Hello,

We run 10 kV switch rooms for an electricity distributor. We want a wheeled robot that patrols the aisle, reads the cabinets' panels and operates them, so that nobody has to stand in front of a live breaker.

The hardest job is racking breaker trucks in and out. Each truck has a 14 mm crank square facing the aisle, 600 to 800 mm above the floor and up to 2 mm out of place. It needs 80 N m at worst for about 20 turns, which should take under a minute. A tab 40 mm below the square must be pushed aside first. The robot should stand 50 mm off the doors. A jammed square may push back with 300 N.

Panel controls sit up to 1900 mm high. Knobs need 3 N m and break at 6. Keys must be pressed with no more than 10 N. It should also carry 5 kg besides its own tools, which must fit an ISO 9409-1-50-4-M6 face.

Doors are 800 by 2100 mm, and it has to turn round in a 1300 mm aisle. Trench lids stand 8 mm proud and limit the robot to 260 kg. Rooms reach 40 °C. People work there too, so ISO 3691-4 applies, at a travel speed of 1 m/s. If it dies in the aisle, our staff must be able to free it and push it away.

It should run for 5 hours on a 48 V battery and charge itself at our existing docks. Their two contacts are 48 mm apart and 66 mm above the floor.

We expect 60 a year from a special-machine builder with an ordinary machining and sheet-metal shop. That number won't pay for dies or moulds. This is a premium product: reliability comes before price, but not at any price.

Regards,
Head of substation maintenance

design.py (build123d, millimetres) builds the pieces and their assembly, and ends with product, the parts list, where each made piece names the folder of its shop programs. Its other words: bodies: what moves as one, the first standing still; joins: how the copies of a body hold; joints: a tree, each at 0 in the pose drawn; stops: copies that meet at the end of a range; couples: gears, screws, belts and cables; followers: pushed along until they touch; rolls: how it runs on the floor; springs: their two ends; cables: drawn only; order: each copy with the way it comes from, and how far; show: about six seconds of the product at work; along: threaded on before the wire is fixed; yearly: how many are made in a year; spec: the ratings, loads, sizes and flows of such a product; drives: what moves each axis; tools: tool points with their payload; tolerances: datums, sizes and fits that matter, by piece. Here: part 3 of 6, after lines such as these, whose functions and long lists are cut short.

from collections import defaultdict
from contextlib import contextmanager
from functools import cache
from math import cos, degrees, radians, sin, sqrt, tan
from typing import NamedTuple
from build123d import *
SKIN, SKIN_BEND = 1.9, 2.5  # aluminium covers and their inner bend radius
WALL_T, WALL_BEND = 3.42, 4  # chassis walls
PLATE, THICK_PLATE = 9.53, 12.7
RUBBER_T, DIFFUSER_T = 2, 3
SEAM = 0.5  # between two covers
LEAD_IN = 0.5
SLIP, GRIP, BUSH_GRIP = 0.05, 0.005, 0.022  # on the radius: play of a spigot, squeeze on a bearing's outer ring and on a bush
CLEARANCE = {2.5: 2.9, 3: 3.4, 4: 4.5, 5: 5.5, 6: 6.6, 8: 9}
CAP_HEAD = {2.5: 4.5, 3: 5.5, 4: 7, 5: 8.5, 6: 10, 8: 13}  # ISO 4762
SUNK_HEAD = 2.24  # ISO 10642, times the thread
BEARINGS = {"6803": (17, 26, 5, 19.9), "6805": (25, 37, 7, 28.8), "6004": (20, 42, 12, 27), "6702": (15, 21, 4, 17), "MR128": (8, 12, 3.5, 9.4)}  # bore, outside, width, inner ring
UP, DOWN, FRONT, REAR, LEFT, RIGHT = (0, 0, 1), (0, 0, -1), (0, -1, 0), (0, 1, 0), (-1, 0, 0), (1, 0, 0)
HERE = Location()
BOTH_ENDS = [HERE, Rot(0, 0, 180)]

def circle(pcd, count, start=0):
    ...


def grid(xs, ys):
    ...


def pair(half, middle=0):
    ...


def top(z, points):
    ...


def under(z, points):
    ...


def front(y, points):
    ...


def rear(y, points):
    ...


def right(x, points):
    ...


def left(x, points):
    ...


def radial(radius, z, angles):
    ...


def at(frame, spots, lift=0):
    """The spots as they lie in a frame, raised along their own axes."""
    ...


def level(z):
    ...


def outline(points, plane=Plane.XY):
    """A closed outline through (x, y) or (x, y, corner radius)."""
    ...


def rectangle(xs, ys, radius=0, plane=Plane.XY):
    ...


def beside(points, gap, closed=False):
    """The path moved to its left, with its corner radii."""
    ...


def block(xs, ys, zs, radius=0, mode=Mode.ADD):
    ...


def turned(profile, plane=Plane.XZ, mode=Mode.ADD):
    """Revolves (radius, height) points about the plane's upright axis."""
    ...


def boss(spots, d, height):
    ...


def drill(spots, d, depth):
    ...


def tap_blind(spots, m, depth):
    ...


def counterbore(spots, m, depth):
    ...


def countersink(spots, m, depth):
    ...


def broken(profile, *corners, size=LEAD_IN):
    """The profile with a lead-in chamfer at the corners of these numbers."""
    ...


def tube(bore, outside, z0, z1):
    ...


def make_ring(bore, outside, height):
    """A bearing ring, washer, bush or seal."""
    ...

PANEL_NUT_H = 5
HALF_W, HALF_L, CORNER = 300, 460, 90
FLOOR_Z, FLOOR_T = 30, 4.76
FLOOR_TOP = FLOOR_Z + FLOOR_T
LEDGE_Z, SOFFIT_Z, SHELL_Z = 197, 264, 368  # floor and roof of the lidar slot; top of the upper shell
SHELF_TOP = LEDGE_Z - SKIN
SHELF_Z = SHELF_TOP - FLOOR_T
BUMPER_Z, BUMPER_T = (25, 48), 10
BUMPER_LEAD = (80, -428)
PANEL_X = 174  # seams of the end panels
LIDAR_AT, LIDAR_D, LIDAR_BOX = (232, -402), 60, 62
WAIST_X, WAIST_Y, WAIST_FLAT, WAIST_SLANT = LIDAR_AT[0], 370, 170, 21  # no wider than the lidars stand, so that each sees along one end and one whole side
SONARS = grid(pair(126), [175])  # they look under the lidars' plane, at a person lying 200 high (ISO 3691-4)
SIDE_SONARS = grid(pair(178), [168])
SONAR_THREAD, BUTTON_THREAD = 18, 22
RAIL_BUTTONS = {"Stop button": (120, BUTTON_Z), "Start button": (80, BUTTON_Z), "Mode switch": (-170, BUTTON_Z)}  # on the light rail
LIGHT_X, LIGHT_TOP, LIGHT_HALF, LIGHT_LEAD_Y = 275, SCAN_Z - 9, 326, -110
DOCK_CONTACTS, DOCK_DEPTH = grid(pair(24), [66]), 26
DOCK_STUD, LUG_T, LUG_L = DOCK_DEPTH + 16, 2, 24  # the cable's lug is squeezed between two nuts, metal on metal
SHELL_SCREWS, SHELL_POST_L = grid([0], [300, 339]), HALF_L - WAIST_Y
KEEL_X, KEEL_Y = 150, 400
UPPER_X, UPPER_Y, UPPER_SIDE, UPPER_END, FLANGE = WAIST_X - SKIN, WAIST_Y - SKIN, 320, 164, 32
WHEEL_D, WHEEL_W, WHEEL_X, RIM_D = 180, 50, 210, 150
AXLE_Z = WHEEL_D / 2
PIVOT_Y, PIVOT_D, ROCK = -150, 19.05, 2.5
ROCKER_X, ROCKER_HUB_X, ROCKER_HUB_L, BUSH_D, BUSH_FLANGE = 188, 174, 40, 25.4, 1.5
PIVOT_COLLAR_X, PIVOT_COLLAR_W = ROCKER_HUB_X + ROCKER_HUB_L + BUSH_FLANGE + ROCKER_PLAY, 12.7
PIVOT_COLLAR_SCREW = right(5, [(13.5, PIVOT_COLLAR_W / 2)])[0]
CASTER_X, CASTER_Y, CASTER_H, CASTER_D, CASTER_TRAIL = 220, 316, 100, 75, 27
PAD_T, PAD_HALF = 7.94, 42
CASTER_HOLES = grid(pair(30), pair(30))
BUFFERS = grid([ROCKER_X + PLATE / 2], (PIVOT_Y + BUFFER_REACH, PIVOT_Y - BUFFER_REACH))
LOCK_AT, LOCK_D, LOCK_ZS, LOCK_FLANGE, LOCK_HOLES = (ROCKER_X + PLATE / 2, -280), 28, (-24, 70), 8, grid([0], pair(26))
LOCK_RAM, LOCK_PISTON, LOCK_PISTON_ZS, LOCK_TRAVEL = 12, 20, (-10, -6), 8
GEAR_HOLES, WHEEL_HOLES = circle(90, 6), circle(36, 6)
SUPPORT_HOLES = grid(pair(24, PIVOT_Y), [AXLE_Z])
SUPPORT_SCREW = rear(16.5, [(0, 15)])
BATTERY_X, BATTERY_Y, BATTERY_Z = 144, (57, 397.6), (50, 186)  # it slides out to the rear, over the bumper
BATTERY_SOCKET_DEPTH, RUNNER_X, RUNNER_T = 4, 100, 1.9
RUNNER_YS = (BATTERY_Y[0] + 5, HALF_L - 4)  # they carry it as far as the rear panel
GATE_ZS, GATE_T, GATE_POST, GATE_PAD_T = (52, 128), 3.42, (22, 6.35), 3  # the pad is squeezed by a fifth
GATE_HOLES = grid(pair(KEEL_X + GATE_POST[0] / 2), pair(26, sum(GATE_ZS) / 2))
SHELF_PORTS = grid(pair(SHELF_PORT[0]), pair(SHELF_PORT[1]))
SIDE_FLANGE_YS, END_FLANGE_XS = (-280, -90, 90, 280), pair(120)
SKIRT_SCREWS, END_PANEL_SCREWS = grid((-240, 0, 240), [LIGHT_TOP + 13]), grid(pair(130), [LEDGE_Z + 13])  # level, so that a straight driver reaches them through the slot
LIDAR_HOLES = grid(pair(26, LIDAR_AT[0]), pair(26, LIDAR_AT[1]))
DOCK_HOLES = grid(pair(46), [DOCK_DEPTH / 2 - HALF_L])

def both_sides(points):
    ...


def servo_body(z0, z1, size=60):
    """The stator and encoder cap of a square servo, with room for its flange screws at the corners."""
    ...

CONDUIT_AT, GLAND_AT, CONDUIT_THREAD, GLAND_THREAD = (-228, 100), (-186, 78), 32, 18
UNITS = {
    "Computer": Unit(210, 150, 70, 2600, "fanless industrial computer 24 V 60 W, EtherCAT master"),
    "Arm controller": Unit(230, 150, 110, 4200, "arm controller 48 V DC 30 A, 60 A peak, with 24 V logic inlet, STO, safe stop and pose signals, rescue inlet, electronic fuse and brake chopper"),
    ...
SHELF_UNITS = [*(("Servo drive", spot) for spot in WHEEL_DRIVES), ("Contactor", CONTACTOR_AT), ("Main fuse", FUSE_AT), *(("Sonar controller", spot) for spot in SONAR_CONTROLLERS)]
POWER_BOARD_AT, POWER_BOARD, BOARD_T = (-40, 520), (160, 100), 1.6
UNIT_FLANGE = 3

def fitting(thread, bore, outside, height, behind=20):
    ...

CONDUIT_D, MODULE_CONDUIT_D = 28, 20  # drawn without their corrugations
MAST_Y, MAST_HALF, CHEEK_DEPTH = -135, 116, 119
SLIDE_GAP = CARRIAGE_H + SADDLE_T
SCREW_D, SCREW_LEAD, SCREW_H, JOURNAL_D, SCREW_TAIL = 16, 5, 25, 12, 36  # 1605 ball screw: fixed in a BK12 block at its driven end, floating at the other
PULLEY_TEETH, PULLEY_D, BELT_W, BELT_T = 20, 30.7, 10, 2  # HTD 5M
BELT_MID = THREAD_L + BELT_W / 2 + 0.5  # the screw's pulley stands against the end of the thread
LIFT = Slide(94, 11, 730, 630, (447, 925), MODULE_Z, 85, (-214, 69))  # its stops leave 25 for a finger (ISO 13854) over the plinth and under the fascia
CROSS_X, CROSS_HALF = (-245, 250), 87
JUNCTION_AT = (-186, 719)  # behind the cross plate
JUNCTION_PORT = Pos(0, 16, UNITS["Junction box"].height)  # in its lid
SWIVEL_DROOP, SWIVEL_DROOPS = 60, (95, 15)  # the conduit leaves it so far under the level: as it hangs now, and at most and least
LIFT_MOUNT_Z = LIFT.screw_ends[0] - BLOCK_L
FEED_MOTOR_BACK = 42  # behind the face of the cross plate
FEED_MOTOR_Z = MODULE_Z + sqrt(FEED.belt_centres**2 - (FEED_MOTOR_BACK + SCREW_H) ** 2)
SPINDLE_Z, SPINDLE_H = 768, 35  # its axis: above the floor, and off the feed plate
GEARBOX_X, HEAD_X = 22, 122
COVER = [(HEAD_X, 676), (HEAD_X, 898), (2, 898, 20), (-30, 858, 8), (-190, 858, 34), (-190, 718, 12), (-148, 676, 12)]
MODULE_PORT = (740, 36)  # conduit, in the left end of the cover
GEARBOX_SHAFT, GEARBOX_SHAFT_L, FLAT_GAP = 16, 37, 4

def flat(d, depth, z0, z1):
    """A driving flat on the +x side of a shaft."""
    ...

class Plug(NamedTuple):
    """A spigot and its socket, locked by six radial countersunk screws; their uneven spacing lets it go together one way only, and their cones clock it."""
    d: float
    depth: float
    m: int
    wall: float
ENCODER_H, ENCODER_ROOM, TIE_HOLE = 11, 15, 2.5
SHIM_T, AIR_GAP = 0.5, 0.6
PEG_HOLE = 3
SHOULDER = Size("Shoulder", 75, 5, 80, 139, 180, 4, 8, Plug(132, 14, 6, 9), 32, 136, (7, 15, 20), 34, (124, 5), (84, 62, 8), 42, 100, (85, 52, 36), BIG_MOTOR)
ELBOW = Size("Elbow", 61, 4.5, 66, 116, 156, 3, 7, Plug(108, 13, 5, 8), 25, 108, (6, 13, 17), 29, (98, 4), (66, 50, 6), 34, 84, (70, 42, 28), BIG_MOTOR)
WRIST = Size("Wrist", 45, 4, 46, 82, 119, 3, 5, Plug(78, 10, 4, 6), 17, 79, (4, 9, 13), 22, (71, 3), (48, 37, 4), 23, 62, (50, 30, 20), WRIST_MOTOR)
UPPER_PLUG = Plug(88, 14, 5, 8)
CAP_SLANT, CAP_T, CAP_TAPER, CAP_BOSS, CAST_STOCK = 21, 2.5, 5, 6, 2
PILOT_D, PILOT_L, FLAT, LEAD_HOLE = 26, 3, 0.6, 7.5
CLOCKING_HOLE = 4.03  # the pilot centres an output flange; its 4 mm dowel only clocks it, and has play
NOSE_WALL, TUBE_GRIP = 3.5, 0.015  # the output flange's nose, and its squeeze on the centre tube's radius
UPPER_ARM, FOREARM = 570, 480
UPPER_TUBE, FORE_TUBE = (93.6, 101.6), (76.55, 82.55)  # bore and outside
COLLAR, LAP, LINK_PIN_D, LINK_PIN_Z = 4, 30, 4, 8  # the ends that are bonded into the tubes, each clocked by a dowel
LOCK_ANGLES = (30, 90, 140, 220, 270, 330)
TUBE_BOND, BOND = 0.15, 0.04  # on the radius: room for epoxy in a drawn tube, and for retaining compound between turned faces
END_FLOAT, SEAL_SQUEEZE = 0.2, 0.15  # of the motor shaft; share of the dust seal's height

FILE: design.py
FOOT_H, FOOT_D, FOOT_TOP = 70, 200, 154
FOOT_HOLES, FOOT_DOWELS = circle(174, 4, 45), circle(174, 2, 0)
FOOT_SLOT_W, FOOT_SLOT_TRAVEL, FOOT_DOWEL_DEPTH = 6.02, 2, 11  # one dowel locates the foot in a hole, the other clocks it in a slot
FOOT_SOCKET, FOOT_SOCKET_THREAD = radial(FOOT_TOP / 2, -27, [160])[0], 20
TOOL_FLANGE_H = 26
ISO_HOLES, ISO_PIN, ISO_RECESS = circle(50, 4, 45), circle(50, 1), 31.5  # ISO 9409-1-50-4-M6


class Branch(NamedTuple):
    radius: float
    length: float
    plug: Plug
    blend: float


BASE_BRANCH = Branch(74, 84, SHOULDER.plug, 0)
SHOULDER_BRANCH = Branch(52, 114, UPPER_PLUG, 32)
ELBOW_BRANCH = Branch(52, 86, UPPER_PLUG, 0)
WRIST_BRANCH = Branch(44, 52, WRIST.plug, 0)
KNUCKLE_BRANCH, KNUCKLE_Z, KNUCKLE_R = Branch(44, 74, WRIST.plug, 0), 48, 48


def socket_frame(z, branch):
    """At the mouth of a branch, z pointing out of it."""
    return Pos(branch.length, 0, z) * Rot(0, 90, 0)


def socket_screws(radius, plug):
    return radial(radius - 0.3, -plug.depth / 2, LOCK_ANGLES)


def socket(frame, radius, plug):
    """The bore, lead-in and screw holes of a socket whose mouth is the frame's z = 0."""
    turned([(0, 0), (plug.d / 2 + LEAD_IN, 0), (plug.d / 2, -LEAD_IN), (plug.d / 2, -plug.depth - 0.5), (0, -plug.depth - 0.5)], Plane(frame * Plane.XZ.location), Mode.SUBTRACT)
    spots = at(frame, socket_screws(radius, plug))
    countersink(spots, plug.m, radius - plug.d / 2 + 1)
    drill(at(HERE, spots, 2), SUNK_HEAD * plug.m, 2)


def spigot_holes(plug, z):
    drill(radial(plug.d / 2 + 1, z - plug.depth / 2, LOCK_ANGLES), plug.m, plug.wall + 3)


def slant(size, lift=0, angle=CAP_SLANT):
    """The plane of the cap's seat; it rises toward the branch."""
    return Plane(origin=(0, 0, size.slant_z + lift), x_dir=(cos(radians(angle)), 0, sin(radians(angle))), z_dir=(-sin(radians(angle)), 0, cos(radians(angle))))


def ring_top(size):
    """The bright ring is a wedge, widest away from the branch."""
    return slant(size, size.radius / 10, CAP_SLANT - 3.5)


@cache
def housing_outside(size, branch, stock=0):
    with BuildPart() as body:
        boss(top(-stock, [(0, 0)]), 2 * size.radius, size.length + 2 * stock + 20)
        boss(right(0, [(0, size.branch_z)]), 2 * branch.radius, branch.length + stock)
        if branch.blend:
            fillet(body.edges().filter_by(GeomType.BSPLINE), branch.blend)
        split(bisect_by=slant(size, stock), keep=Keep.BOTTOM)
    return body.part


@cache
def housing_room(size, branch, stock=0, prints=1):
    """The cored room; with stock, as it is before the bores are cut."""
    seat, inside, neck = size.flange_z[2], size.radius - size.wall, size.can_d / 2 + 0.5 - stock
    mouth, end = size.flange_d / 2 - stock, size.slant_z + size.radius * tan(radians(CAP_SLANT)) + prints
    with BuildPart() as room:
        boss(right(0, [(0, size.branch_z)]), branch.plug.d - 2 * CAST_STOCK, branch.length + prints)
        turned([(0, -1), (size.radius, -1), (size.radius, size.ledge_z + 2), (0, size.ledge_z + 2)], mode=Mode.SUBTRACT)
        boss(right(branch.length - branch.plug.depth - 0.5, [(0, size.branch_z)]), branch.plug.d - 2 * CAST_STOCK, branch.plug.depth + 0.5 + prints)
        turned([(0, -prints), (mouth, -prints), (mouth, seat - stock * 1.3, stock), (neck, seat - stock), (neck, size.ledge_z - 1), (inside, size.ledge_z + 1, 2), (inside, end), (0, end)])
    return room.part


def housing(size, branch):
    with BuildPart() as part:
        add(housing_outside(size, branch))
        add(housing_room(size, branch), mode=Mode.SUBTRACT)
        turned([(0, 0), (size.flange_d / 2 + LEAD_IN, 0), (size.flange_d / 2, LEAD_IN), (0, LEAD_IN)], mode=Mode.SUBTRACT)
        drill(under(size.flange_z[2], size.ring_holes), size.ring_screws[1], size.ledge_z + 2 - size.flange_z[2])
        socket(socket_frame(size.branch_z, branch), branch.radius, branch.plug)
    return part.part


@cache
def make_base_housing():
    return housing(SHOULDER, BASE_BRANCH)


@cache
def make_shoulder_housing():
    return housing(SHOULDER, SHOULDER_BRANCH)


@cache
def make_elbow_housing():
    return housing(ELBOW, ELBOW_BRANCH)


@cache
def make_wrist_housing():
    return housing(WRIST, WRIST_BRANCH)


def knuckle_form(mouth, ball, start, branch_d, branch_length):
    """A short barrel that runs into a ball, with the forearm's branch."""
    lean = radians(24)
    with BuildPart() as body:
        with BuildSketch(Plane.XZ):
            with BuildLine():
                Polyline((0, KNUCKLE_Z + ball), (0, start), (mouth, start), (mouth, 20), (ball * cos(lean), KNUCKLE_Z + ball * sin(lean)))
                RadiusArc((ball * cos(lean), KNUCKLE_Z + ball * sin(lean)), (0, KNUCKLE_Z + ball), -ball)
            make_face()
        revolve(axis=Axis.Z)
        boss(right(0, [(0, KNUCKLE_Z)]), branch_d, branch_length)
    return body.part


@cache
def knuckle_outside(stock=0):
    return knuckle_form(ELBOW.radius - 0.5, KNUCKLE_R, -stock, 2 * KNUCKLE_BRANCH.radius, KNUCKLE_BRANCH.length + stock)


@cache
def knuckle_room(prints=1):
    return knuckle_form(ELBOW.plug.d / 2 - CAST_STOCK, KNUCKLE_R - 6, -prints, WRIST.plug.d - 2 * CAST_STOCK, KNUCKLE_BRANCH.length + prints)


@cache
def make_knuckle():
    """The forearm's elbow: it takes the output of the third joint at z = 0."""
    with BuildPart() as knuckle:
        add(knuckle_outside())
        add(knuckle_room(), mode=Mode.SUBTRACT)
        socket(Rot(180, 0, 0), ELBOW.radius - 0.5, ELBOW.plug)
        socket(socket_frame(KNUCKLE_Z, KNUCKLE_BRANCH), KNUCKLE_BRANCH.radius, WRIST.plug)
    return knuckle.part


@cache
def make_output_flange(size):
    """Its nose is reamed in one chucking with the pilot, and holds the centre tube over two diameters."""
    plug, hub, nose = size.plug, size.motor.tube_seat[0] / 2, size.motor.tube_seat[1] - size.drop
    rim, spigot, end = size.radius - 0.5, plug.d / 2 - SLIP, -size.drop - plug.depth
    with BuildPart() as flange:
        profile = [(hub, nose), (hub, -size.drop), (spigot - plug.wall, -size.drop), (spigot - plug.wall, end), (spigot, end), (spigot, -size.drop), (rim, -size.drop),
                   (rim, -size.gap), (PILOT_D / 2 - 0.02, -size.gap), (PILOT_D / 2 - 0.02, PILOT_L - size.gap), (hub + NOSE_WALL, PILOT_L - size.gap), (hub + NOSE_WALL, nose)]
        turned(broken(broken(profile, 3, 4, 9, 11), 0, size=0.3))
        spigot_holes(plug, -size.drop)
        drill(top(-size.gap, size.output_holes), CLEARANCE[size.output[2]], size.rim)
        drill(top(-size.gap, size.dowel), CLOCKING_HOLE, size.rim)
    return flange.part


@cache
def make_dust_seal(size):
    """It is bonded to the housing at z = 0; its lip runs on the output flange."""
    inside, outside, body = size.flange_d / 2 + 1, size.radius - 0.3, 0.5 - size.gap
    with BuildPart() as seal:
        turned([(inside, 0), (inside, body), (outside - 2.4, body), (outside - 1.7, -size.gap / (1 - SEAL_SQUEEZE)), (outside - 1.2, -size.gap / (1 - SEAL_SQUEEZE)), (outside - 0.8, body), (outside, body), (outside, 0)])
    return seal.part


@cache
def make_reducer_ring(size):
    """Circular spline with the outer race of the crossed-roller bearing."""
    (z0, z1, _), hub, nose = size.flange_z, size.output[0] / 2 + 0.05, (size.ring_screws[0] - CAP_HEAD[size.ring_screws[1]]) / 2 - 0.5
    cup = size.stator[0] / 2 + 0.98
    with BuildPart() as ring:
        turned([(hub, 1 - size.gap), (nose, 1 - size.gap), (nose, z0), (size.flange_d / 2 - SLIP, z0), (size.flange_d / 2 - SLIP, z1), (cup, z1), (cup, size.cup_z), (size.shaft_d / 2 + 5, size.cup_z),
                (size.shaft_d / 2 + 5, size.cup_z - 2), (cup - 4, size.cup_z - 2), (cup - 4, z1 - 1), (hub, z1 - 1)])
        drill(top(z1, size.ring_holes), CLEARANCE[size.ring_screws[1]], z1 - z0)
    return ring.part


@cache
def make_reducer_output(size):
    """Flexspline with the inner race."""
    z1, cup = size.flange_z[1] - 1.1, size.stator[0] / 2 - 3.1
    with BuildPart() as output:
        turned([(PILOT_D / 2, -size.gap), (size.output[0] / 2, -size.gap), (size.output[0] / 2, z1), (cup, z1), (cup, size.cup_z - 2.5), (cup - 1, size.cup_z - 2.5), (cup - 1, z1), (PILOT_D / 2, z1)])
        drill(under(-size.gap, size.output_holes), size.output[2], z1 + size.gap - 1)
        drill(under(-size.gap, size.dowel), 4, 6)
    return output.part


def d_bore(d, z0, z1):
    """The bore of a hub that is driven by the flat of a motor shaft."""
    with BuildSketch(level(z0)) as bore:
        Circle(d / 2)
        with Locations((d - FLAT, 0)):
            Rectangle(d, d, mode=Mode.SUBTRACT)
    extrude(bore.sketch, z1 - z0, mode=Mode.SUBTRACT)


@cache
def make_wave_generator(size):
    z0, z1, cup = size.cup_z - 12, size.cup_z - 3, size.stator[0] / 2 - 4.15
    with BuildPart() as cam:
        turned([(0, z0), (cup, z0), (cup, z1), (size.shaft_d / 2 + 3, z1), (size.shaft_d / 2 + 3, size.cup_z), (0, size.cup_z)])
        d_bore(size.motor.tail_d + BOND, z0, size.cup_z)
    return cam.part


@cache
def make_motor_can(size):
    (_, z1, seat), seat_r, stator = size.flange_z, BEARINGS[size.motor.bearing][1] / 2 - GRIP, size.stator[0] / 2
    with BuildPart() as can:
        turned(broken([(stator + 1, z1), (size.flange_d / 2 - SLIP, z1), (size.flange_d / 2 - SLIP, seat), (size.can_d / 2, seat), (size.can_d / 2, size.can_end), (stator + BOND, size.can_end),
                       (stator + BOND, size.stator_z), (stator - 2, size.stator_z), (stator - 2, size.stator_z - 3), (seat_r, size.stator_z - 3), (seat_r, size.bearing_z), (seat_r - 1.5, size.bearing_z),
                       (seat_r - 1.5, size.cup_z + 1), (stator + 1, size.cup_z + 1)], 0, 2, 4, 5, 9))
        drill(top(seat, size.ring_holes), CLEARANCE[size.ring_screws[1]], seat - z1)
        tap_blind(top(size.can_end, size.can_holes), 3, 8)
    return can.part


@cache
def make_stator(size):
    outside, bore, length = size.stator
    with BuildPart() as stator:
        turned([(bore / 2, 0), (outside / 2, 0), (outside / 2, length - 4), (outside / 2 - 2, length - 4), (outside / 2 - 2, length, 1.5), (bore / 2 + 1, length, 1.5), (bore / 2 + 1, length - 4), (bore / 2, length - 4)])
    return stator.part


def make_rotor(size):
    return make_ring(size.shaft_d + 2.8 + 2 * BOND, size.stator[1] - 1, size.stator[2] - 4)


@cache
def make_motor_shaft(size):
    bore, seat, tail = size.motor.shaft_bore / 2, size.shaft_d / 2, size.motor.tail_d / 2
    z0, z1, inner = size.cup_z - 12, size.encoder_z + 4, size.bearing_z + size.bearing_w
    _, nest, width, _ = BEARINGS[size.motor.tube_bearing]
    with BuildPart() as shaft:
        turned(broken([(bore, z0), (tail, z0), (tail, size.cup_z), (seat, size.cup_z), (seat, inner), (seat + 1.4, inner), (seat + 1.4, inner + 1), (seat + 3, inner + 1), (seat + 3, size.stator_z), (seat + 1.4, size.stator_z),
                       (seat + 1.4, size.can_end), (seat, size.can_end), (seat, size.plate_top), (tail, size.plate_top), (tail, z1),
                       (nest / 2, z1), (nest / 2, z1 - width - 0.5), (bore, z1 - width - 0.5)], 1, 14, size=0.3))
        flat(2 * tail, FLAT, z0, size.cup_z)
        flat(2 * tail, FLAT, size.plate_top, z1)
    return shaft.part


@cache
def make_bearing_plate(size):
    """Closes the motor can; z = 0 is the end of the can."""
    seat, high, spigot = BEARINGS[size.motor.bearing][1] / 2 - GRIP, size.bearing_w + 2, size.stator[0] / 2
    with BuildPart() as plate:
        turned(broken([(seat, 0), (spigot - 2, 0), (spigot - 2, -2), (spigot, -2), (spigot, 0), (size.can_d / 2, 0), (size.can_d / 2, high), (seat - 1.5, high), (seat - 1.5, size.bearing_w + END_FLOAT), (seat, size.bearing_w + END_FLOAT)], 0, 3, 6))
        drill(top(high, size.can_holes), CLEARANCE[3], high)
        drill(top(high, size.post_holes + size.brake_holes), 3, high)
        drill(top(high, [size.lead_at]), LEAD_HOLE, high + 2)
    return plate.part


def make_lead_grommet(motor):
    return make_ring(motor.lead + 0.2, LEAD_HOLE, BEARINGS[motor.bearing][2] + 2)


@cache
def make_brake(motor):
    """Coil, springs, armature and end plate; it stands on z = 0."""
    d, length, screws = motor.brake
    shaft, disc = BEARINGS[motor.bearing][0] / 2, screws / 2 - 3.3
    with BuildPart() as brake:
        turned([(shaft + 3, 0), (d / 2, 0), (d / 2, length), (shaft + 3, length), (shaft + 3, length - 2), (disc, length - 2), (disc, length - 5), (shaft + 3, length - 5)])
        drill(top(length, circle(screws, 3, 30)), CLEARANCE[3], length)
        drill(top(length, circle(screws, 3, 30)), 6, 3.5)
    return brake.part


@cache
def make_brake_disc(motor):
    _, length, screws = motor.brake
    shaft, disc, end = BEARINGS[motor.bearing][0] / 2, screws / 2 - 3.8, length + 1 - SHIM_T
    with BuildPart() as hub:
        turned([(0, 0), (shaft + 1.4, 0), (shaft + 1.4, length - 4.9), (disc, length - 4.9), (disc, length - 2.1), (shaft + 1.4, length - 2.1), (shaft + 1.4, end), (0, end)])
        d_bore(motor.tail_d + BOND, 0, end)
    return hub.part


def puller_threads(motor):
    """In the motor's ring and in the output's. Both are bonded with a retaining compound of medium strength, so that nothing
    squeezes the thin bearing seats under them, and come off by these threads."""
    return [top(z, circle(d, 2, 90)) for d, z in ((BEARINGS[motor.bearing][0] + 5.5, 4), (BEARINGS[motor.tube_bearing][0] + 6, ENCODER_H))]


@cache
def make_motor_encoder(motor):
    shaft = BEARINGS[motor.bearing][0] / 2
    with BuildPart() as ring:
        turned([(0, 0), (shaft + 10, 0), (shaft + 10, ENCODER_H), (shaft + 5, ENCODER_H), (shaft + 5, 4), (0, 4)])
        d_bore(motor.tail_d + BOND, 0, 4)
        drill(puller_threads(motor)[0], 3, 4)
    return ring.part


@cache
def make_output_encoder(motor):
    """Its nose holds the shim and the tube's bearing against the shoulder."""
    bore, _, _, nose = BEARINGS[motor.tube_bearing]
    inside, outside = (bore + BOND) / 2, BEARINGS[motor.bearing][0] / 2 + 4
    with BuildPart() as ring:
        turned([(inside, 4 + SHIM_T), (nose / 2, 4 + SHIM_T), (nose / 2, 5), (outside, 5), (outside, ENCODER_H), (inside, ENCODER_H)])
        drill(puller_threads(motor)[1], 3, 4)
    return ring.part


def make_motor_shim(motor):
    return make_ring(motor.tail_d + 0.1, motor.tail_d + 4, SHIM_T)


def make_output_shim(motor):
    bore, _, _, nose = BEARINGS[motor.tube_bearing]
    return make_ring(bore + 0.1, nose, SHIM_T)


@cache
def make_read_head():
    with BuildPart() as head:
        block(pair(6), pair(5), (1 + ENCODER_H + AIR_GAP - ENCODER_ROOM, 0))
    return head.part


@cache
def make_centre_tube(size):
    """One end is pressed into the output flange as far as its shoulder; the other is turned down for its bearing and the encoder ring."""
    (bore, outside), (foot, depth), (seat, _, width, _) = size.motor.tube, size.motor.tube_seat, BEARINGS[size.motor.tube_bearing]
    end, shoulder = size.drop + size.encoder_z + ENCODER_H, size.drop + size.encoder_z + 4 - width
    with BuildPart() as centre:
        turned(broken([(bore / 2, 0), (foot / 2 + TUBE_GRIP, 0), (foot / 2 + TUBE_GRIP, depth), (outside / 2, depth),
                       (outside / 2, shoulder), (seat / 2 - 0.005, shoulder), (seat / 2 - 0.005, end), (bore / 2, end)], 1, 6, size=0.3))
    return centre.part


@cache
def make_drive_board(motor):
    with BuildPart() as board:
        with BuildSketch():
            Circle(motor.board / 2)
            Circle(motor.board_bore / 2, mode=Mode.SUBTRACT)
            with Locations((motor.notch[0], 0)):
                Circle(motor.notch[1], mode=Mode.SUBTRACT)
        extrude(amount=BOARD_T)
        drill(top(BOARD_T, circle(motor.post_circle, 3, 60)), 3.2, BOARD_T)
        drill(top(BOARD_T, motor.tie_holes), TIE_HOLE, BOARD_T)
        drill(top(BOARD_T, motor.wire_holes), motor.wire_hole[0], BOARD_T)
        for header in motor.bus_headers:
            drill(at(header, top(BOARD_T, grid(*motor.bus.pins))), motor.bus.pin_hole, BOARD_T)
            drill(at(header, top(BOARD_T, grid(*motor.bus.pegs))), PEG_HOLE, BOARD_T)
    return board.part


@cache
def make_bus_plug(bus):
    """It lies on the board, and its cable leaves along x; header and plug are drawn as one"""
    with BuildPart() as plug:
        block((-bus.plug - sum(bus.header), -bus.plug), pair(bus.width / 2), (0, bus.height))
        block((-bus.plug, 0), pair(bus.width / 2 - 0.5), (0.4, bus.height - 0.4))
        block((-bus.plug - 5, -1), pair(2.5), (bus.height - 1, bus.height + 3))  # latch
    return plug.part


@cache
def make_cap_ring(size):
    with BuildPart() as ring:
        turned(tube(2 * (size.radius - size.wall), 2 * size.radius, 0, size.length))
        split(bisect_by=slant(size), keep=Keep.TOP)
        split(bisect_by=ring_top(size), keep=Keep.BOTTOM)
    return ring.part


@cache
def make_joint_cap(size):
    radius, end, seat, edge = size.radius - 0.3, size.length, size.board_z + BOARD_T + size.post_l, size.radius / 8
    low, disc = size.slant_z - radius * tan(radians(CAP_SLANT)), size.motor.post_circle / 2 + 5
    with BuildPart() as cap:
        turned([(0, end), (0, end - CAP_T), (radius - CAP_TAPER - CAP_T, end - CAP_T, edge - CAP_T), (radius - CAP_T, size.slant_z), (radius - CAP_T, low), (radius, low), (radius, size.slant_z),
                (radius - CAP_TAPER, end, edge), (disc, end), (disc, end - 0.6), (disc - 1.2, end - 0.6), (disc - 1.2, end)])
        split(bisect_by=ring_top(size), keep=Keep.TOP)
        boss(top(seat, size.post_holes), 10, end - 1 - seat)
        drill(top(end, size.post_holes), CLEARANCE[3], end - seat)
        drill(top(end, size.post_holes), 6.6, end - seat - 2.5)
    return cap.part

def tube_end(plug, stock):
    """Its spigot lies below z = 0; the link's tube is bonded over its other end."""
    spigot, seat = plug.d / 2 - SLIP, stock[0] / 2 - TUBE_BOND
    with BuildPart() as end:
        turned(broken([(spigot - plug.wall, -plug.depth), (spigot, -plug.depth), (spigot, 0), (stock[1] / 2, 0), (stock[1] / 2, COLLAR), (seat, COLLAR), (seat, COLLAR + LAP),
                       (seat - 3, COLLAR + LAP), (seat - 3, COLLAR + 4), (spigot - plug.wall, COLLAR)], 0, 1, 6, 7))
        spigot_holes(plug, 0)
        drill(right(seat, [(0, COLLAR + LINK_PIN_Z)]), LINK_PIN_D, 6)
    return end.part


@cache
def make_upper_tube_end():
    return tube_end(UPPER_PLUG, UPPER_TUBE)


@cache
def make_forearm_tube_end():
    return tube_end(WRIST.plug, FORE_TUBE)


UPPER_TUBE_L = UPPER_ARM - SHOULDER_BRANCH.length - ELBOW_BRANCH.length - 2 * COLLAR
FORE_TUBE_L = FOREARM - KNUCKLE_BRANCH.length - WRIST_BRANCH.length - 2 * COLLAR


def link_tube(stock, length):
    """Its two dowel holes are reamed in one jig, and set the joints at its ends parallel."""
    with BuildPart() as link:
        turned(tube(*stock, 0, length))
        drill(right(stock[1] / 2, grid([0], (LINK_PIN_Z, length - LINK_PIN_Z))), LINK_PIN_D, 6)
    return link.part


@cache
def make_upper_tube():
    return link_tube(UPPER_TUBE, UPPER_TUBE_L)


@cache
def make_forearm_tube():
    return link_tube(FORE_TUBE, FORE_TUBE_L)


@cache
def make_arm_foot():
    """Its socket is at z = 0."""
    bore = SHOULDER.plug.d / 2
    with BuildPart() as foot:
        turned([(bore - 2, -FOOT_H), (FOOT_D / 2, -FOOT_H), (FOOT_D / 2, 8 - FOOT_H), (FOOT_TOP / 2, 36 - FOOT_H, 20), (FOOT_TOP / 2, 0), (bore - 2, 0)])
        socket(HERE, FOOT_TOP / 2, SHOULDER.plug)
        drill(top(10 - FOOT_H, FOOT_HOLES), CLEARANCE[8], 10)
        drill(top(0, FOOT_HOLES), 19.05, FOOT_H - 10)
        drill(under(-FOOT_H, FOOT_DOWELS[:1]), 6, FOOT_DOWEL_DEPTH)
        with BuildSketch(level(-FOOT_H)) as slot:
            with Locations(FOOT_DOWELS[1]):
                SlotCenterToCenter(FOOT_SLOT_TRAVEL, FOOT_SLOT_W)
        extrude(slot.sketch, FOOT_DOWEL_DEPTH, mode=Mode.SUBTRACT)
        drill([FOOT_SOCKET * Pos(0, 0, 3)], FOOT_SOCKET_THREAD, 20)
    return foot.part


@cache
def make_arm_socket():
    with BuildPart() as plug:
        turned([(0, -14), (FOOT_SOCKET_THREAD / 2, -14), (FOOT_SOCKET_THREAD / 2, 12, 1), (0, 12)])
    return plug.part


@cache
def make_tool_flange():
    """Its socket is at z = 0, the tool's face below."""
    bore, rim = WRIST.plug.d / 2, WRIST_BRANCH.radius
    with BuildPart() as flange:
        turned(broken([(ISO_RECESS / 2, -TOOL_FLANGE_H), (31.5, -TOOL_FLANGE_H), (31.5, 4 - TOOL_FLANGE_H), (rim, 4 - TOOL_FLANGE_H), (rim, 0), (bore - 2, 0), (bore - 2, -13), (ISO_RECESS / 2, -13)], 0, 1, 3))
        socket(HERE, rim, WRIST.plug)
        drill(under(-TOOL_FLANGE_H, ISO_HOLES + ISO_PIN), 6, TOOL_FLANGE_H - 13)
    return flange.part


@cache
def make_conduit_clamp(outside, reach):
    """A strap round a link's tube, with an eye for the conduit at +x."""
    with BuildPart() as clamp:
        turned(tube(outside, outside + 6, -9, 9))
        block((outside / 2 + 1, reach), pair(13), pair(9))
        turned(tube(0, CONDUIT_D + 14, -18, 18), Plane.XZ.shift_origin((reach, 0, 0)))
        drill(top(18, [(reach, 0)]), CONDUIT_D + 4, 36)
    return clamp.part


# ---- Tool head: z out of the flange, x away from the wrist's axis, y along the knob turner ----
TURNER_X, TURNER_Z, TURNER_Y, HEAD_TOP, HEAD_TAIL = 48, 44, 66, 82, -80
TAIL_X = 44
TOOL_PLATE = [(TAIL_X, HEAD_TAIL, 3), (HEAD_TOP, HEAD_TAIL, 3), (HEAD_TOP, TURNER_Y, 1), (-44, TURNER_Y, 30), (-44, -52, 30), (TAIL_X, -52, 7)]
TURNER_HOLES, TURNER_PILOT = circle(46, 4, 45), 30  # 40 mm servo flange
TURNER_BRACKET_XS = pair(26, TURNER_X)
TURNER_SLEEVE_Y, TURNER_SLEEVE_L, TURNER_SLEEVE_FLANGE, TURNER_SLEEVE_HOLES = TURNER_Y + PLATE, 40, 5, circle(55, 3, 90)  # its two bearings carry the fork
HUB_Y, LIMITER_Y, FORK_Y, STUB_D, STUB_L, STUB_FLAT = TURNER_SLEEVE_Y + 1, 128, 198, 16, 24, 1
FORK_L, FORK_SLOT, FORK_FLARE, FLARE_ANGLE = 46, (13, 20), 3, 30
# A sprung finger on the fork's axis presses keys with 4.5 to 7.5 N over 10 of overtravel, before the prongs touch. A knob's bar pushes it right back, against 15 N
PRESSER_D, PRESSER_BORE, PRESSER_HEAD, PRESSER_TIP = 7, 9, (8, 12), FORK_L + 14
PRESSER_TRAVEL, PRESSER_POCKET, PRESSER_SPRING_D, PRESSER_WIRE = PRESSER_TIP - FORK_L + FORK_SLOT[1], 6, 7.5, 0.7
PRESSER_SEAT = LIMITER_Y + STUB_L - PRESSER_POCKET - FORK_Y  # of its spring, in the end of the hub
TOOL_BOX_X, TOOL_BOX_H, TOOL_BOX_T = 24, 62, 3
TOOL_BOX_SCREWS, TOOL_BOX_NUB = [(52, -72), (63, -53), (74, 48)], (-66, 8)
TOOL_CONDUIT, CAMERA_LEAD, GRIPPER_LEAD = (-11, 38), (TURNER_X + 22.5, 16), (-18, 8)
DEPTH_CAMERA_YS, DEPTH_CAMERA_SIZE = (39, 62), 42  # it looks along the turner, and sees the fork 15 degrees off its axis
GRIPPER_X, GRIPPER_H, GRIPPER_STROKE, FINGER_Y = -8, 62, 25, 8  # gripper and its fingers
GRIPPER_HOLES = grid([GRIPPER_X], pair(38))
DEPTH_CAMERA_HOLES = grid(pair(10, TURNER_X), [sum(DEPTH_CAMERA_YS) / 2])


@cache
def make_tool_plate():
    with BuildPart() as plate:
        extrude(outline(TOOL_PLATE), PLATE)
        counterbore(top(PLATE, ISO_HOLES), 6, PLATE)
        drill(top(PLATE, ISO_PIN), 6, PLATE)
        drill(top(PLATE, TOOL_BOX_SCREWS), CLEARANCE[3], PLATE)
        drill(top(PLATE, GRIPPER_HOLES), 4, PLATE)
        tap_blind(rear(TURNER_Y, grid(TURNER_BRACKET_XS, [PLATE / 2])), 4, 9)
    return plate.part


@cache
def make_turner_bracket():
    """About the turner's axis; its +y end lies on the edge of the tool plate."""
    with BuildPart() as bracket:
        extrude(outline([(-34, TURNER_Z, 2), (-34, -28, 16), (34, -28, 16), (34, TURNER_Z, 2)]), PLATE)
        drill(top(PLATE, [(0, 0)]), TURNER_PILOT, PLATE)
        counterbore(top(PLATE, TURNER_HOLES), 4, PLATE)
        drill(top(PLATE, [(x - TURNER_X, TURNER_Z - PLATE / 2) for x in TURNER_BRACKET_XS]), CLEARANCE[4], PLATE)
        drill(top(PLATE, TURNER_SLEEVE_HOLES), 3, PLATE)
    return bracket.part


@cache
def make_turner_motor():
    with BuildPart() as motor:
        block(pair(20), pair(20), (-46, 0), 3)
        servo_body(-112, -46, 40)
        boss([HERE], TURNER_PILOT - 0.04, 3)
        drill(top(3, [(0, 0)]), 10.1, 20)
        drill(top(0, TURNER_HOLES), 4, 10)
    return motor.part


@cache
def make_turner_motor_output():
    with BuildPart() as shaft:
        boss(top(-16.9, [(0, 0)]), 10, 52)
        flat(10, 1, 18, 36)
    return shaft.part


HUB_JOURNAL, HUB_SCREW_Z = BEARINGS["6805"][0], 16.5
HUB_SCREW = right(HUB_JOURNAL / 2, [(0, HUB_SCREW_Z)])


@cache
def make_turner_sleeve():
    """Its flange bears on z = 0; the hub, on the motor's shaft, centres it before its screws are tightened."""
    _, outside, width, _ = BEARINGS["6805"]
    seat, end = outside / 2 - GRIP, TURNER_SLEEVE_L
    with BuildPart() as sleeve:
        turned(broken([(seat, 0), (32, 0), (32, TURNER_SLEEVE_FLANGE), (22, TURNER_SLEEVE_FLANGE), (22, end), (seat, end), (seat, end - width), (seat - 1.5, end - width), (seat - 1.5, width), (seat, width)], 0, 2, 4, 5))
        drill(top(TURNER_SLEEVE_FLANGE, TURNER_SLEEVE_HOLES), CLEARANCE[3], TURNER_SLEEVE_FLANGE)
        drill(right(22, [(0, HUB_Y - TURNER_SLEEVE_Y + HUB_SCREW_Z)]), CLEARANCE[5], 8)  # the way to the hub's set screw
    return sleeve.part


@cache
def make_turner_hub():
    length, collar, journal = LIMITER_Y - HUB_Y, TURNER_SLEEVE_Y + TURNER_SLEEVE_L - HUB_Y, HUB_JOURNAL / 2 - 0.005
    seat = length + STUB_L - PRESSER_POCKET
    with BuildPart() as hub:
        turned(broken([(5.01, 0), (journal, 0), (journal, collar), (14, collar), (14, collar + 1), (21, collar + 1), (21, length), (STUB_D / 2 - 0.02, length), (STUB_D / 2 - 0.02, length + STUB_L),
                       (PRESSER_BORE / 2, length + STUB_L), (PRESSER_BORE / 2, seat), (0, seat), (0, 26), (5.01, 26)], 0, 1, 6, 8, 9))
        flat(STUB_D, STUB_FLAT, length + FLAT_GAP, length + STUB_L)
        drill(HUB_SCREW, 5, HUB_JOURNAL / 2)
    return hub.part


LIMITER_SCREWS = right(22, grid([0], (14, FORK_Y - LIMITER_Y - 14)))


@cache
def make_torque_limiter():
    length = FORK_Y - LIMITER_Y
    with BuildPart() as limiter:
        turned([(STUB_D / 2, 0), (22, 0), (22, 24), (20.5, 24), (20.5, 27), (23, 27), (23, 44), (20.5, 44), (20.5, 47), (22, 47), (22, length - 4), (16, length - 4), (16, length), (STUB_D / 2, length)])
        drill(LIMITER_SCREWS, 5, 22)
    return limiter.part


def fork_blank():
    with BuildPart() as blank:
        turned(broken([(0, -STUB_L), (STUB_D / 2 - 0.02, -STUB_L), (STUB_D / 2 - 0.02, 0), (21, 0), (21, FORK_L), (0, FORK_L)], 1, 3, 4, size=1))
    return blank.part


@cache
def make_knob_fork():
    """Its flared slot takes the bar of a control knob; its bore guides the key finger."""
    half = FORK_SLOT[0] / 2
    flank = [(half, FORK_L - FORK_SLOT[1]), (half, FORK_L - FORK_FLARE / tan(radians(FLARE_ANGLE))), (half + FORK_FLARE, FORK_L)]
    with BuildPart() as fork:
        add(fork_blank())
        flat(STUB_D, STUB_FLAT, -STUB_L, -FLAT_GAP)
        extrude(outline(flank + [(-x, z) for x, z in flank[::-1]], Plane.XZ), 22, both=True, mode=Mode.SUBTRACT)
        drill(under(-STUB_L, [(0, 0)]), PRESSER_D, STUB_L + FORK_L)
        drill(under(-STUB_L, [(0, 0)]), PRESSER_BORE, STUB_L + PRESSER_HEAD[1])
    return fork.part


@cache
def make_key_finger():
    """Its head stops it in the fork; its tail guides the spring, and stops it in the hub."""
    (low, high), end = PRESSER_HEAD, PRESSER_SEAT + PRESSER_TRAVEL
    shank, head, tail = PRESSER_D / 2 - 0.15, PRESSER_BORE / 2 - 0.2, PRESSER_SPRING_D / 2 - PRESSER_WIRE - 0.3
    with BuildPart() as finger:
        turned(broken([(0, end), (tail, end), (tail, low), (head, low), (head, high), (shank, high), (shank, PRESSER_TIP, 2), (0, PRESSER_TIP)], 1))
    return finger.part


def make_finger_spring():
    return make_ring(PRESSER_SPRING_D - 2 * PRESSER_WIRE, PRESSER_SPRING_D, PRESSER_HEAD[0] - PRESSER_SEAT)


@cache
def make_tool_box():
    """Covers the turner's motor and takes the conduit; it stands on the tool plate."""
    end, t = TURNER_Y - SEAM, TOOL_BOX_T
    with BuildPart() as box:
        wall = [(TOOL_BOX_X, end), (TOOL_BOX_X, -52), (TAIL_X, -60), (TAIL_X, HEAD_TAIL, 4), (HEAD_TOP, HEAD_TAIL, 4), (HEAD_TOP, end)]
        extrude(outline(wall), TOOL_BOX_H)
        extrude(outline(beside(wall, t)), TOOL_BOX_H - t, mode=Mode.SUBTRACT)
        boss(top(0, TOOL_BOX_SCREWS), 11, 11)
        block((TOOL_BOX_SCREWS[1][0], HEAD_TOP), pair(3, TOOL_BOX_SCREWS[1][1]), (0, 11))
        boss(right(HEAD_TOP, [TOOL_BOX_NUB]), 11, 6)
        drill(under(0, TOOL_BOX_SCREWS), 4, 9)
        drill(right(HEAD_TOP, [(TOOL_CONDUIT[0], TOOL_CONDUIT[1] - PLATE)]), CONDUIT_THREAD + 0.5, t)
        drill(top(TOOL_BOX_H, DEPTH_CAMERA_HOLES), CLEARANCE[3], t)
        drill(top(TOOL_BOX_H, [CAMERA_LEAD]), 6, t)
        drill(left(TOOL_BOX_X, [GRIPPER_LEAD]), 8, t)
    return box.part


@cache
def make_insert():
    with BuildPart() as insert:
        turned(tube(3, 4, -5, 0))
    return insert.part


@cache
def make_tool_fitting():
    return fitting(CONDUIT_THREAD, CONDUIT_D + 1, 38, 34, 9)


@cache
def make_depth_camera():
    with BuildPart() as camera:
        back, face = DEPTH_CAMERA_YS
        extrude(rectangle(pair(DEPTH_CAMERA_SIZE / 2, TURNER_X), (0, DEPTH_CAMERA_SIZE), 6, Plane.XZ.offset(-face)), face - back)
        drill(under(0, DEPTH_CAMERA_HOLES), 3, 4)
        drill(rear(face, grid(pair(9, TURNER_X), [DEPTH_CAMERA_SIZE / 2])), 10, 1)
    return camera.part


@cache
def make_gripper():
    with BuildPart() as gripper:
        block(pair(18, GRIPPER_X), pair(44), (0, 6), 4)
        block(pair(18, GRIPPER_X), pair(32), (6, GRIPPER_H), 4)
        block(pair(8, GRIPPER_X), pair(44), (GRIPPER_H - 14, GRIPPER_H), 2)
        block(pair(5.05, GRIPPER_X), pair(44), (GRIPPER_H - 8.05, GRIPPER_H), mode=Mode.SUBTRACT)
        drill(top(6, GRIPPER_HOLES), CLEARANCE[4], 6)
        drill(top(GRIPPER_H, GRIPPER_HOLES), 8, 14)
    return gripper.part


@cache
def make_gripper_finger():
    """From the middle of the gripper's face, with the finger on +y. Its hook slopes, so that a hanging load draws the fingers together."""
    with BuildPart() as finger:
        hook = [(FINGER_Y + 13, 48), (FINGER_Y, 48), (FINGER_Y, 39), (FINGER_Y + 6, 42), (FINGER_Y + 6, 2), (FINGER_Y, 2)]
        extrude(outline([(FINGER_Y, -8), (FINGER_Y + 16, -8), (FINGER_Y + 16, 8), *hook], Plane.YZ), 5, both=True)
    return finger.part


# ======================================================================================================
# Where each copy stands, on which body, and in which order it goes in
# ======================================================================================================
PLACES, BODIES, JOINS, JOINTS, COUPLES, FOLLOWERS, DRIVES, STOPS = defaultdict(list), defaultdict(list, base=[]), [], [], [], [], [], []
ORDER = []
BENCH = [ORDER]


def point(frame, x=0, y=0, z=0):
    return [round(v, 3) for v in (frame * Pos(x, y, z)).position]


def heading(frame, local=UP):
    return [round(v, 6) for v in (frame * Pos(local)).position - frame.position]


def facing(origin, x_dir, z_dir):
    return Plane(origin, x_dir, z_dir).location


def copy(piece, body, place):
    PLACES[piece].append(place)
    BODIES[body].append(f"{piece}-{len(PLACES[piece])}")
    return BODIES[body][-1]


def step(copies, way, travel, then=()):
    """Read from its place outward: along the way, and then the further moves."""
    BENCH[-1].append({"put": copies, **({"path": [[travel * v for v in way], *then]} if then else {"from": list(way), "travel": travel})})
    return copies


def put(piece, body, place, way=UP, travel=60, **more):
    return step([copy(piece, body, place)], way, travel, **more)[0]


def put_each(piece, body, spots, travel=40):
    """Each copy comes in along its own axis; those that point one way share a step."""
    rows = defaultdict(list)
    for spot in spots:
        rows[tuple(round(v, 4) + 0 for v in heading(spot))].append(copy(piece, body, spot))
    return [name for way, names in rows.items() for name in step(names, way, travel)]


def screw(size, body, spots, kind="Cap", travel=0, then=None):
    """Screws come along their axes; where there is a roof over them, then(spot) gives their way from the side."""
    piece, travel = f"{kind} screw {size}", travel or int(size.split("x")[1]) + 2
    return [put(piece, body, spot, heading(spot), travel, then=then(spot)) for spot in spots] if then else put_each(piece, body, spots, travel)


def away_from(frame, distance):
    """A move out from the frame's axis, toward the side on which a spot lies."""
    def move(spot):
        local = (frame.inverse() * spot).position
        return [heading(frame, Vector(local.X, local.Y).normalized() * distance)]
    return move


@contextmanager
def group(name, way=UP, travel=60, **more):
    """What is put inside is built aside first, and then goes in as one."""
    BENCH.append([])
    yield
    steps = BENCH.pop()
    BENCH[-1].append({"group": name, "steps": steps})
    step(["@" + name], way, travel, **more)


def join(how, first, *others):
    JOINS.extend([first, other, how] for other in others)
    return first


def joint(name, kind, on, frame, moves=None, **more):
    JOINTS.append({"name": name, "type": kind, "on": on, "moves": moves or name, "at": point(frame), "axis": heading(frame), **more})


def drive(name, by, rated, peak, speed, brake=False):
    DRIVES.append({"joint": name, "by": by, "rated": rated, "peak": peak, "speed": speed, "brake": brake})


def panel_mount(piece, body, spot, thread, wall, behind=45, then=()):
    """A unit that passes through a wall and is drawn tight by its nut."""
    put(piece, body, spot, heading(spot), behind + 5)
    put(f"Panel nut M{thread}", body, spot * Pos(0, 0, -wall) * Rot(180, 0, 0), heading(spot, DOWN), behind, then=then)


def mount_unit(name, frame):
    put(name, "base", frame, heading(frame), 180)
    screw("M4x8", "base", at(frame, top(UNIT_FLANGE, UNITS[name].holes)))


def bearing(number, frame, fixed, turning, way, travel):
    return step([copy(f"Bearing {number} outer ring", fixed, frame), copy(f"Bearing {number} inner ring", turning, frame)], way, travel)


def clinch(sheet, spots):
    for nut in put_each("Clinch nut M6", "base", spots, 20):
        join("press", nut, sheet)


def weld_chassis():
    floor = put("Floor plate", "base", Pos(0, 0, FLOOR_Z))
    keels = [join("weld", put("Keel", "base", Pos(x, 0, 0) * Plane.YZ.location), floor) for x in (KEEL_X - WALL_T, -KEEL_X)]
    for side, keel in zip((1, -1), keels):
        clinch(keel, (left if side > 0 else right)(side * (KEEL_X - WALL_T), SUPPORT_HOLES))
        join("weld", put("Gate post", "base", Pos(side * (KEEL_X + GATE_POST[0] / 2), KEEL_Y, 0) * Rot(90, 0, 0), UP, 170), floor, keel)
        join("weld", put("Battery runner", "base", Pos(side * RUNNER_X, sum(RUNNER_YS) / 2, 0), UP, 170), floor)
        join("weld", put("Bumper rail", "base", Pos(0, 0, (FLOOR_TOP + BUMPER_Z[1]) / 2) * Rot(0, 90 - 90 * side, 0), UP, 170), floor)
    bulkheads = [join("weld", put("Bulkhead", "base", Pos(0, y, 0) * Rot(90, 0, 0), UP, 170), floor, *keels) for y in (8 - KEEL_Y, BATTERY_Y[0])]
    with group("shelf"):
        shelf = put("Shelf", "base", Pos(0, 0, SHELF_Z))
        for x in pair(CASTER_X):
            webs = [join("weld", put("Caster web", "base", Pos(x, CASTER_Y + y + WALL_T / 2, CASTER_H + PAD_T) * Rot(90, 0, 0), DOWN), shelf) for y in pair(PAD_HALF + 4)]
            join("weld", put("Caster pad", "base", Pos(x, CASTER_Y, CASTER_H), DOWN), *webs)
    join("weld", shelf, *keels, *bulkheads)
    for end in BOTH_ENDS:
        for piece, place, holes in (("Side wall", Pos(UPPER_X - WALL_T, 0) * Rot(0, 0, -90), SIDE_FLANGE_YS), ("End wall", Pos(0, -UPPER_Y), END_FLANGE_XS)):
            wall = join("weld", put(piece, "base", end * place * Pos(0, 0, SHELF_TOP)), shelf)
            clinch(wall, at(end * place, under(SHELL_Z - WALL_T, grid(holes, [20]))))


def fit_lidars():
    for end in BOTH_ENDS:
        lidar = end * Pos(*LIDAR_AT, SHELF_Z)
        step([copy(piece, "base", lidar) for piece in ("Lidar", "Lidar window", "Lidar cap")], DOWN, 74, then=[heading(end, (0, -110, 0))])
        screw("M3x10", "base", at(end, top(SHELF_TOP, LIDAR_HOLES)))


TYRES = []


def fit_caster(name, body, x, y, turn):
    fork, wheel, floor = f"{name} caster", f"{name} caster wheel", Pos(x, y, 0)
    axle = floor * Pos(0, CASTER_TRAIL, CASTER_D / 2) * Rot(0, 90, 0)
    parts = step([copy("Caster plate", body, floor * Rot(0, 0, turn)), copy("Caster fork", fork, floor), copy("Caster wheel", wheel, axle)], DOWN, 110)
    screw("M8x12", body, at(floor * Rot(0, 0, turn), under(CASTER_H - 4, CASTER_HOLES)))
    joint(fork, "hinge", body, floor * Pos(0, 0, CASTER_H - 10), holds_by="load")
    joint(wheel, "hinge", fork, axle)
    TYRES.append([wheel, parts[2]])


def fit_running_gear():
    buffers = put_each("Rocker buffer", "base", [Pos(x, y, SHELF_Z) for x, y in both_sides(BUFFERS)])
    BENCH[-1][-1].update({"from": DOWN, "travel": 12})
    shaft = put("Pivot shaft", "base", Pos(0, PIVOT_Y, AXLE_Z) * Rot(0, 90, 0), RIGHT, 540)
    for side, name, stops in ((1, "left", buffers[:2]), (-1, "right", buffers[2:])):  # as the robot sees them
        rocker, wheel, out = f"{name} rocker", f"{name} wheel", (side, 0, 0)
        pivot, axle = (facing((0, y, AXLE_Z), (0, side, 0), out) for y in (PIVOT_Y, 0))
        support = pivot * Pos(0, 0, KEEL_X)
        seat, ram = Pos(side * LOCK_AT[0], LOCK_AT[1], SHELF_Z), f"{name} lock"
        strut = step([copy("Rocker lock", "base", seat), copy("Rocker lock ram", ram, seat)], DOWN, 75, then=[(side * 160, 0, 0)])
        screw("M5x12", "base", at(seat, top(FLOOR_T, LOCK_HOLES)))
        with group(f"{name} support", out, 160):
            put("Shaft support", "base", support)
            screw("M5x8", "base", at(support, SUPPORT_SCREW, PIVOT_D / 2 + 8 - 16.5), "Set")
        screw("M6x16", "base", at(pivot, top(KEEL_X + 8, [(y - PIVOT_Y, 0) for y, _ in SUPPORT_HOLES])))
        with group(rocker, out, 62, then=[(0, 0, 10), (side * 240, 0, 0)]):
            plate = put("Rocker", rocker, Pos(ROCKER_X if side > 0 else -ROCKER_X - PLATE, 0, AXLE_Z) * Plane.YZ.location)
            hub = join("weld", put("Rocker hub", rocker, pivot * Pos(0, 0, ROCKER_HUB_X), out), plate)
            join("weld", put("Caster pad", rocker, Pos(side * CASTER_X, -CASTER_Y, CASTER_H) * Rot(0, 0, 45 * side), DOWN), plate)
            for spot in under(ROCKER_HUB_X, [(0, 0)]) + top(ROCKER_HUB_X + ROCKER_HUB_L, [(0, 0)]):
                join("press", put("Rocker bush", rocker, pivot * spot * Rot(180, 0, 0), heading(pivot * spot), 20), hub)
            gear = axle * Pos(0, 0, ROCKER_X)
            motor = step([copy("Wheel motor", rocker, gear), copy("Wheel motor output", wheel, gear)], (-side, 0, 0), 40)
            screw("M5x16", rocker, at(gear, under(-8, GEAR_HOLES)))
        collar = facing((side * (PIVOT_COLLAR_X + PIVOT_COLLAR_W / 2) - PIVOT_COLLAR_W / 2, PIVOT_Y, AXLE_Z), FRONT, RIGHT)
        with group(f"{name} collar", out, 90):
            join("clamp", put("Pivot collar", "base", collar), shaft)
            screw("M5x16", "base", [collar * PIVOT_COLLAR_SCREW])
        with group(wheel, out, 6, then=[(0, 0, -190)]):
            hub = put("Wheel hub", wheel, axle * Pos(0, 0, WHEEL_X))
            tyre = join("glue", put("Tyre", wheel, axle * Pos(0, 0, WHEEL_X), out), hub)
        screw("M6x20", wheel, at(axle, top(WHEEL_X + 10, WHEEL_HOLES)))
        joint(rocker, "hinge", "base", Pos(side * (ROCKER_HUB_X + ROCKER_HUB_L / 2), PIVOT_Y, AXLE_Z) * Rot(0, 90, 0), range=[-ROCK, ROCK], holds_by="load")  # it follows the floor, and on a level one stays at 0
        STOPS.extend({"joint": rocker, "at": angle, "between": [plate, stop]} for angle, stop in zip((ROCK, -ROCK), stops))
        joint(ram, "slide", "base", seat * Pos(0, 0, LOCK_PISTON_ZS[0]), range=list(pair(LOCK_TRAVEL)))
        STOPS.extend({"joint": ram, "at": end, "between": strut[::-1]} for end in pair(LOCK_TRAVEL))
        FOLLOWERS.append({"joint": ram, "between": [strut[1], plate], "toward": -1})
        joint(wheel, "hinge", rocker, Pos(side * WHEEL_X, 0, AXLE_Z) * Rot(0, 90, 0))
        # 1.27 N m at 20 : 1; 1 m/s. The current limit sets the peak, 2.8 m/s2; the brake gives 26 N m, 2.5 m/s2. With 5 kg in the gripper the rear casters lift
        # at 3.2 m/s2 in travel, with the arm parked; with the rockers locked at 5.1, and at 4 with the arm stretched forward, where 550 N m hold them down.
        drive(wheel, motor, 24, 30, 640, True)
        TYRES.append([wheel, tyre])
        fit_caster(f"front {name}", rocker, side * CASTER_X, -CASTER_Y, 45)
        fit_caster(f"rear {name}", "base", side * CASTER_X, CASTER_Y, 0)


def fit_base_electrics():
    for name, (x, y) in SHELF_UNITS:
        mount_unit(name, Pos(x, y, SHELF_TOP))
    for grommet in put_each("Grommet", "base", top(SHELF_TOP - SKIN, SHELF_PORTS), 20):
        join("glue", grommet, "Shelf-1")
    join("glue", put("Grommet", "base", Pos(*BUMPER_LEAD, FLOOR_TOP - SKIN), UP, 20), "Floor plate-1")
    dock = Pos(0, -HALF_L, 0) * Rot(90, 0, 0)
    with group("dock", FRONT):
        put("Dock block", "base", dock)
        for spot in at(dock, top(0, DOCK_CONTACTS)):
            panel_mount("Dock contact", "base", spot, 8, DOCK_DEPTH, DOCK_STUD)
            behind = spot * Rot(180, 0, 0) * Pos(0, 0, DOCK_DEPTH + PANEL_NUT_H)
            put("Cable lug", "base", behind, REAR, 20)
            put("Panel nut M8", "base", behind * Pos(0, 0, LUG_T), REAR, 20)
    screw("M4x16", "base", under(FLOOR_Z, DOCK_HOLES))
    join("glue", put("Bumper", "base", HERE, DOWN), "Floor plate-1", "Bumper rail-1", "Bumper rail-2")


def fit_battery():
    put("Battery", "base", HERE, REAR, 440)
    face = Pos(0, KEEL_Y, 0) * Rot(90, 0, 0)
    with group("battery gate", REAR, 100):
        gate = put("Battery gate", "base", face * Pos(0, 0, -GATE_T))
        for x in pair(BATTERY_X - 20):
            join("glue", put("Gate pad", "base", face * Pos(x, 0), FRONT, 20), gate)
    screw("M5x10", "base", rear(KEEL_Y + GATE_T, GATE_HOLES), travel=100)


def fit_base_covers():
    for k, end in enumerate(BOTH_ENDS):
        with group(f"waist {k + 1}", heading(end, RIGHT), 330):
            waist = put("Waist", "base", end)
            shield = end * Pos(WAIST_FLAT, -WAIST_Y) * Rot(0, 0, WAIST_SLANT) * Rot(90, 0, 0)
            join("glue", put("Lidar shield", "base", shield, DOWN, 80), waist)
    for k, end in enumerate(BOTH_ENDS):
        put_each(f"Standoff M4x{SHELL_POST_L}", "base", at(end, front(-UPPER_Y, SHELL_SCREWS)), 100)
        with group(f"shell band {k + 1}", heading(end, FRONT), 480):
            band = put("Shell band", "base", end)
            join("weld", put("Soffit", "base", end * Pos(0, 0, SOFFIT_Z), DOWN), band)
        screw("M4x8", "base", at(end, front(-HALF_L, SHELL_SCREWS)), "Painted")
    for k, end in enumerate(BOTH_ENDS):
        with group(f"skirt {k + 1}", heading(end, RIGHT), 150):
            skirt = put("Skirt", "base", end)
            ledge = join("weld", put("Ledge", "base", end * Pos(0, 0, SHELF_TOP)), skirt)
            rail = join("weld", put("Light rail", "base", end), ledge)
            join("glue", put("Corner pane", "base", end, heading(end, REAR), 20), skirt)
            for piece in ("Diffuser", "LED strip"):
                join("glue", put(piece, "base", end * Pos(LIGHT_X, 0, 0) * Plane.YZ.location, heading(end, RIGHT), 40), rail)
            for piece, spot in zip(RAIL_BUTTONS, at(end, right(LIGHT_X, RAIL_BUTTONS.values()))):
                panel_mount(piece, "base", spot, BUTTON_THREAD, SKIN)
            for spot in at(end, right(HALF_W, SIDE_SONARS)):
                panel_mount("Side sonar", "base", spot, SONAR_THREAD, SKIN, 24)
        screw("M4x10", "base", at(end, right(WAIST_X + SKIN, SKIRT_SCREWS)), "Painted", 80)
    for end, name in zip(BOTH_ENDS, ("Front panel", "Rear panel")):
        with group(name.lower(), heading(end, FRONT), 110):
            panel = put(name, "base", end)
            for spot in at(end, front(-HALF_L, SONARS)):
                panel_mount("Sonar", "base", spot, SONAR_THREAD, SKIN, 24)
            for x, turn in zip(pair(PANEL_X), (180, 0)):
                join("glue", put("Seam trim", "base", end * Pos(x, -HALF_L - RUBBER_T / 2) * Rot(0, 0, turn) * Rot(90, 0, 0), heading(end, FRONT), 20), panel)
        screw("M4x10", "base", at(end, front(-WAIST_Y - SKIN, END_PANEL_SCREWS)), "Painted", 100)


MAST = Pos(0, MAST_Y, 0) * Rot(90, 0, 0)
CROSS = MAST * Pos(0, 0, SLIDE_GAP + PLATE)
MODULE = CROSS * Pos(0, 0, SLIDE_GAP + PLATE)
MODULE_Y = MODULE.position.Y
LIFT_MOTOR = Pos(0, MAST_Y - SCREW_H + LIFT.belt_centres, LIFT_MOUNT_Z) * Rot(180, 0, 0)
FEED_MOTOR = Pos(CROSS_X[0], CROSS.position.Y + FEED_MOTOR_BACK, FEED_MOTOR_Z) * Rot(0, -90, 0)
JUNCTION = CROSS * Pos(*JUNCTION_AT, -PLATE) * Rot(0, 0, 90) * Rot(180, 0, 0)
SWIVEL = JUNCTION * JUNCTION_PORT * Rot(0, 0, 270 - SWIVEL_DROOP)
MODULE_FITTING = facing(point(MODULE, COVER[4][0], *MODULE_PORT), DOWN, LEFT)
SPINDLE = facing((0, MODULE_Y - SPINDLE_H, SPINDLE_Z), FRONT, RIGHT)
HEAD = Pos(HEAD_X, MODULE_Y, 0) * Plane.YZ.location


def fit_pulley(piece, body, frame, bore, length, hub_outward=False):
    """The frame is the face that the shaft comes out of."""
    place = frame * Pos(0, 0, BELT_MID) * Rot(180 * hub_outward, 0, 0)
    pulley = put(piece, body, place, heading(frame), 40)
    screw(f"M4x{length}", body, at(place, right(bore / 2 - 1 + length, [(0, -BELT_W / 2 - 5.5)])), "Set")
    return pulley
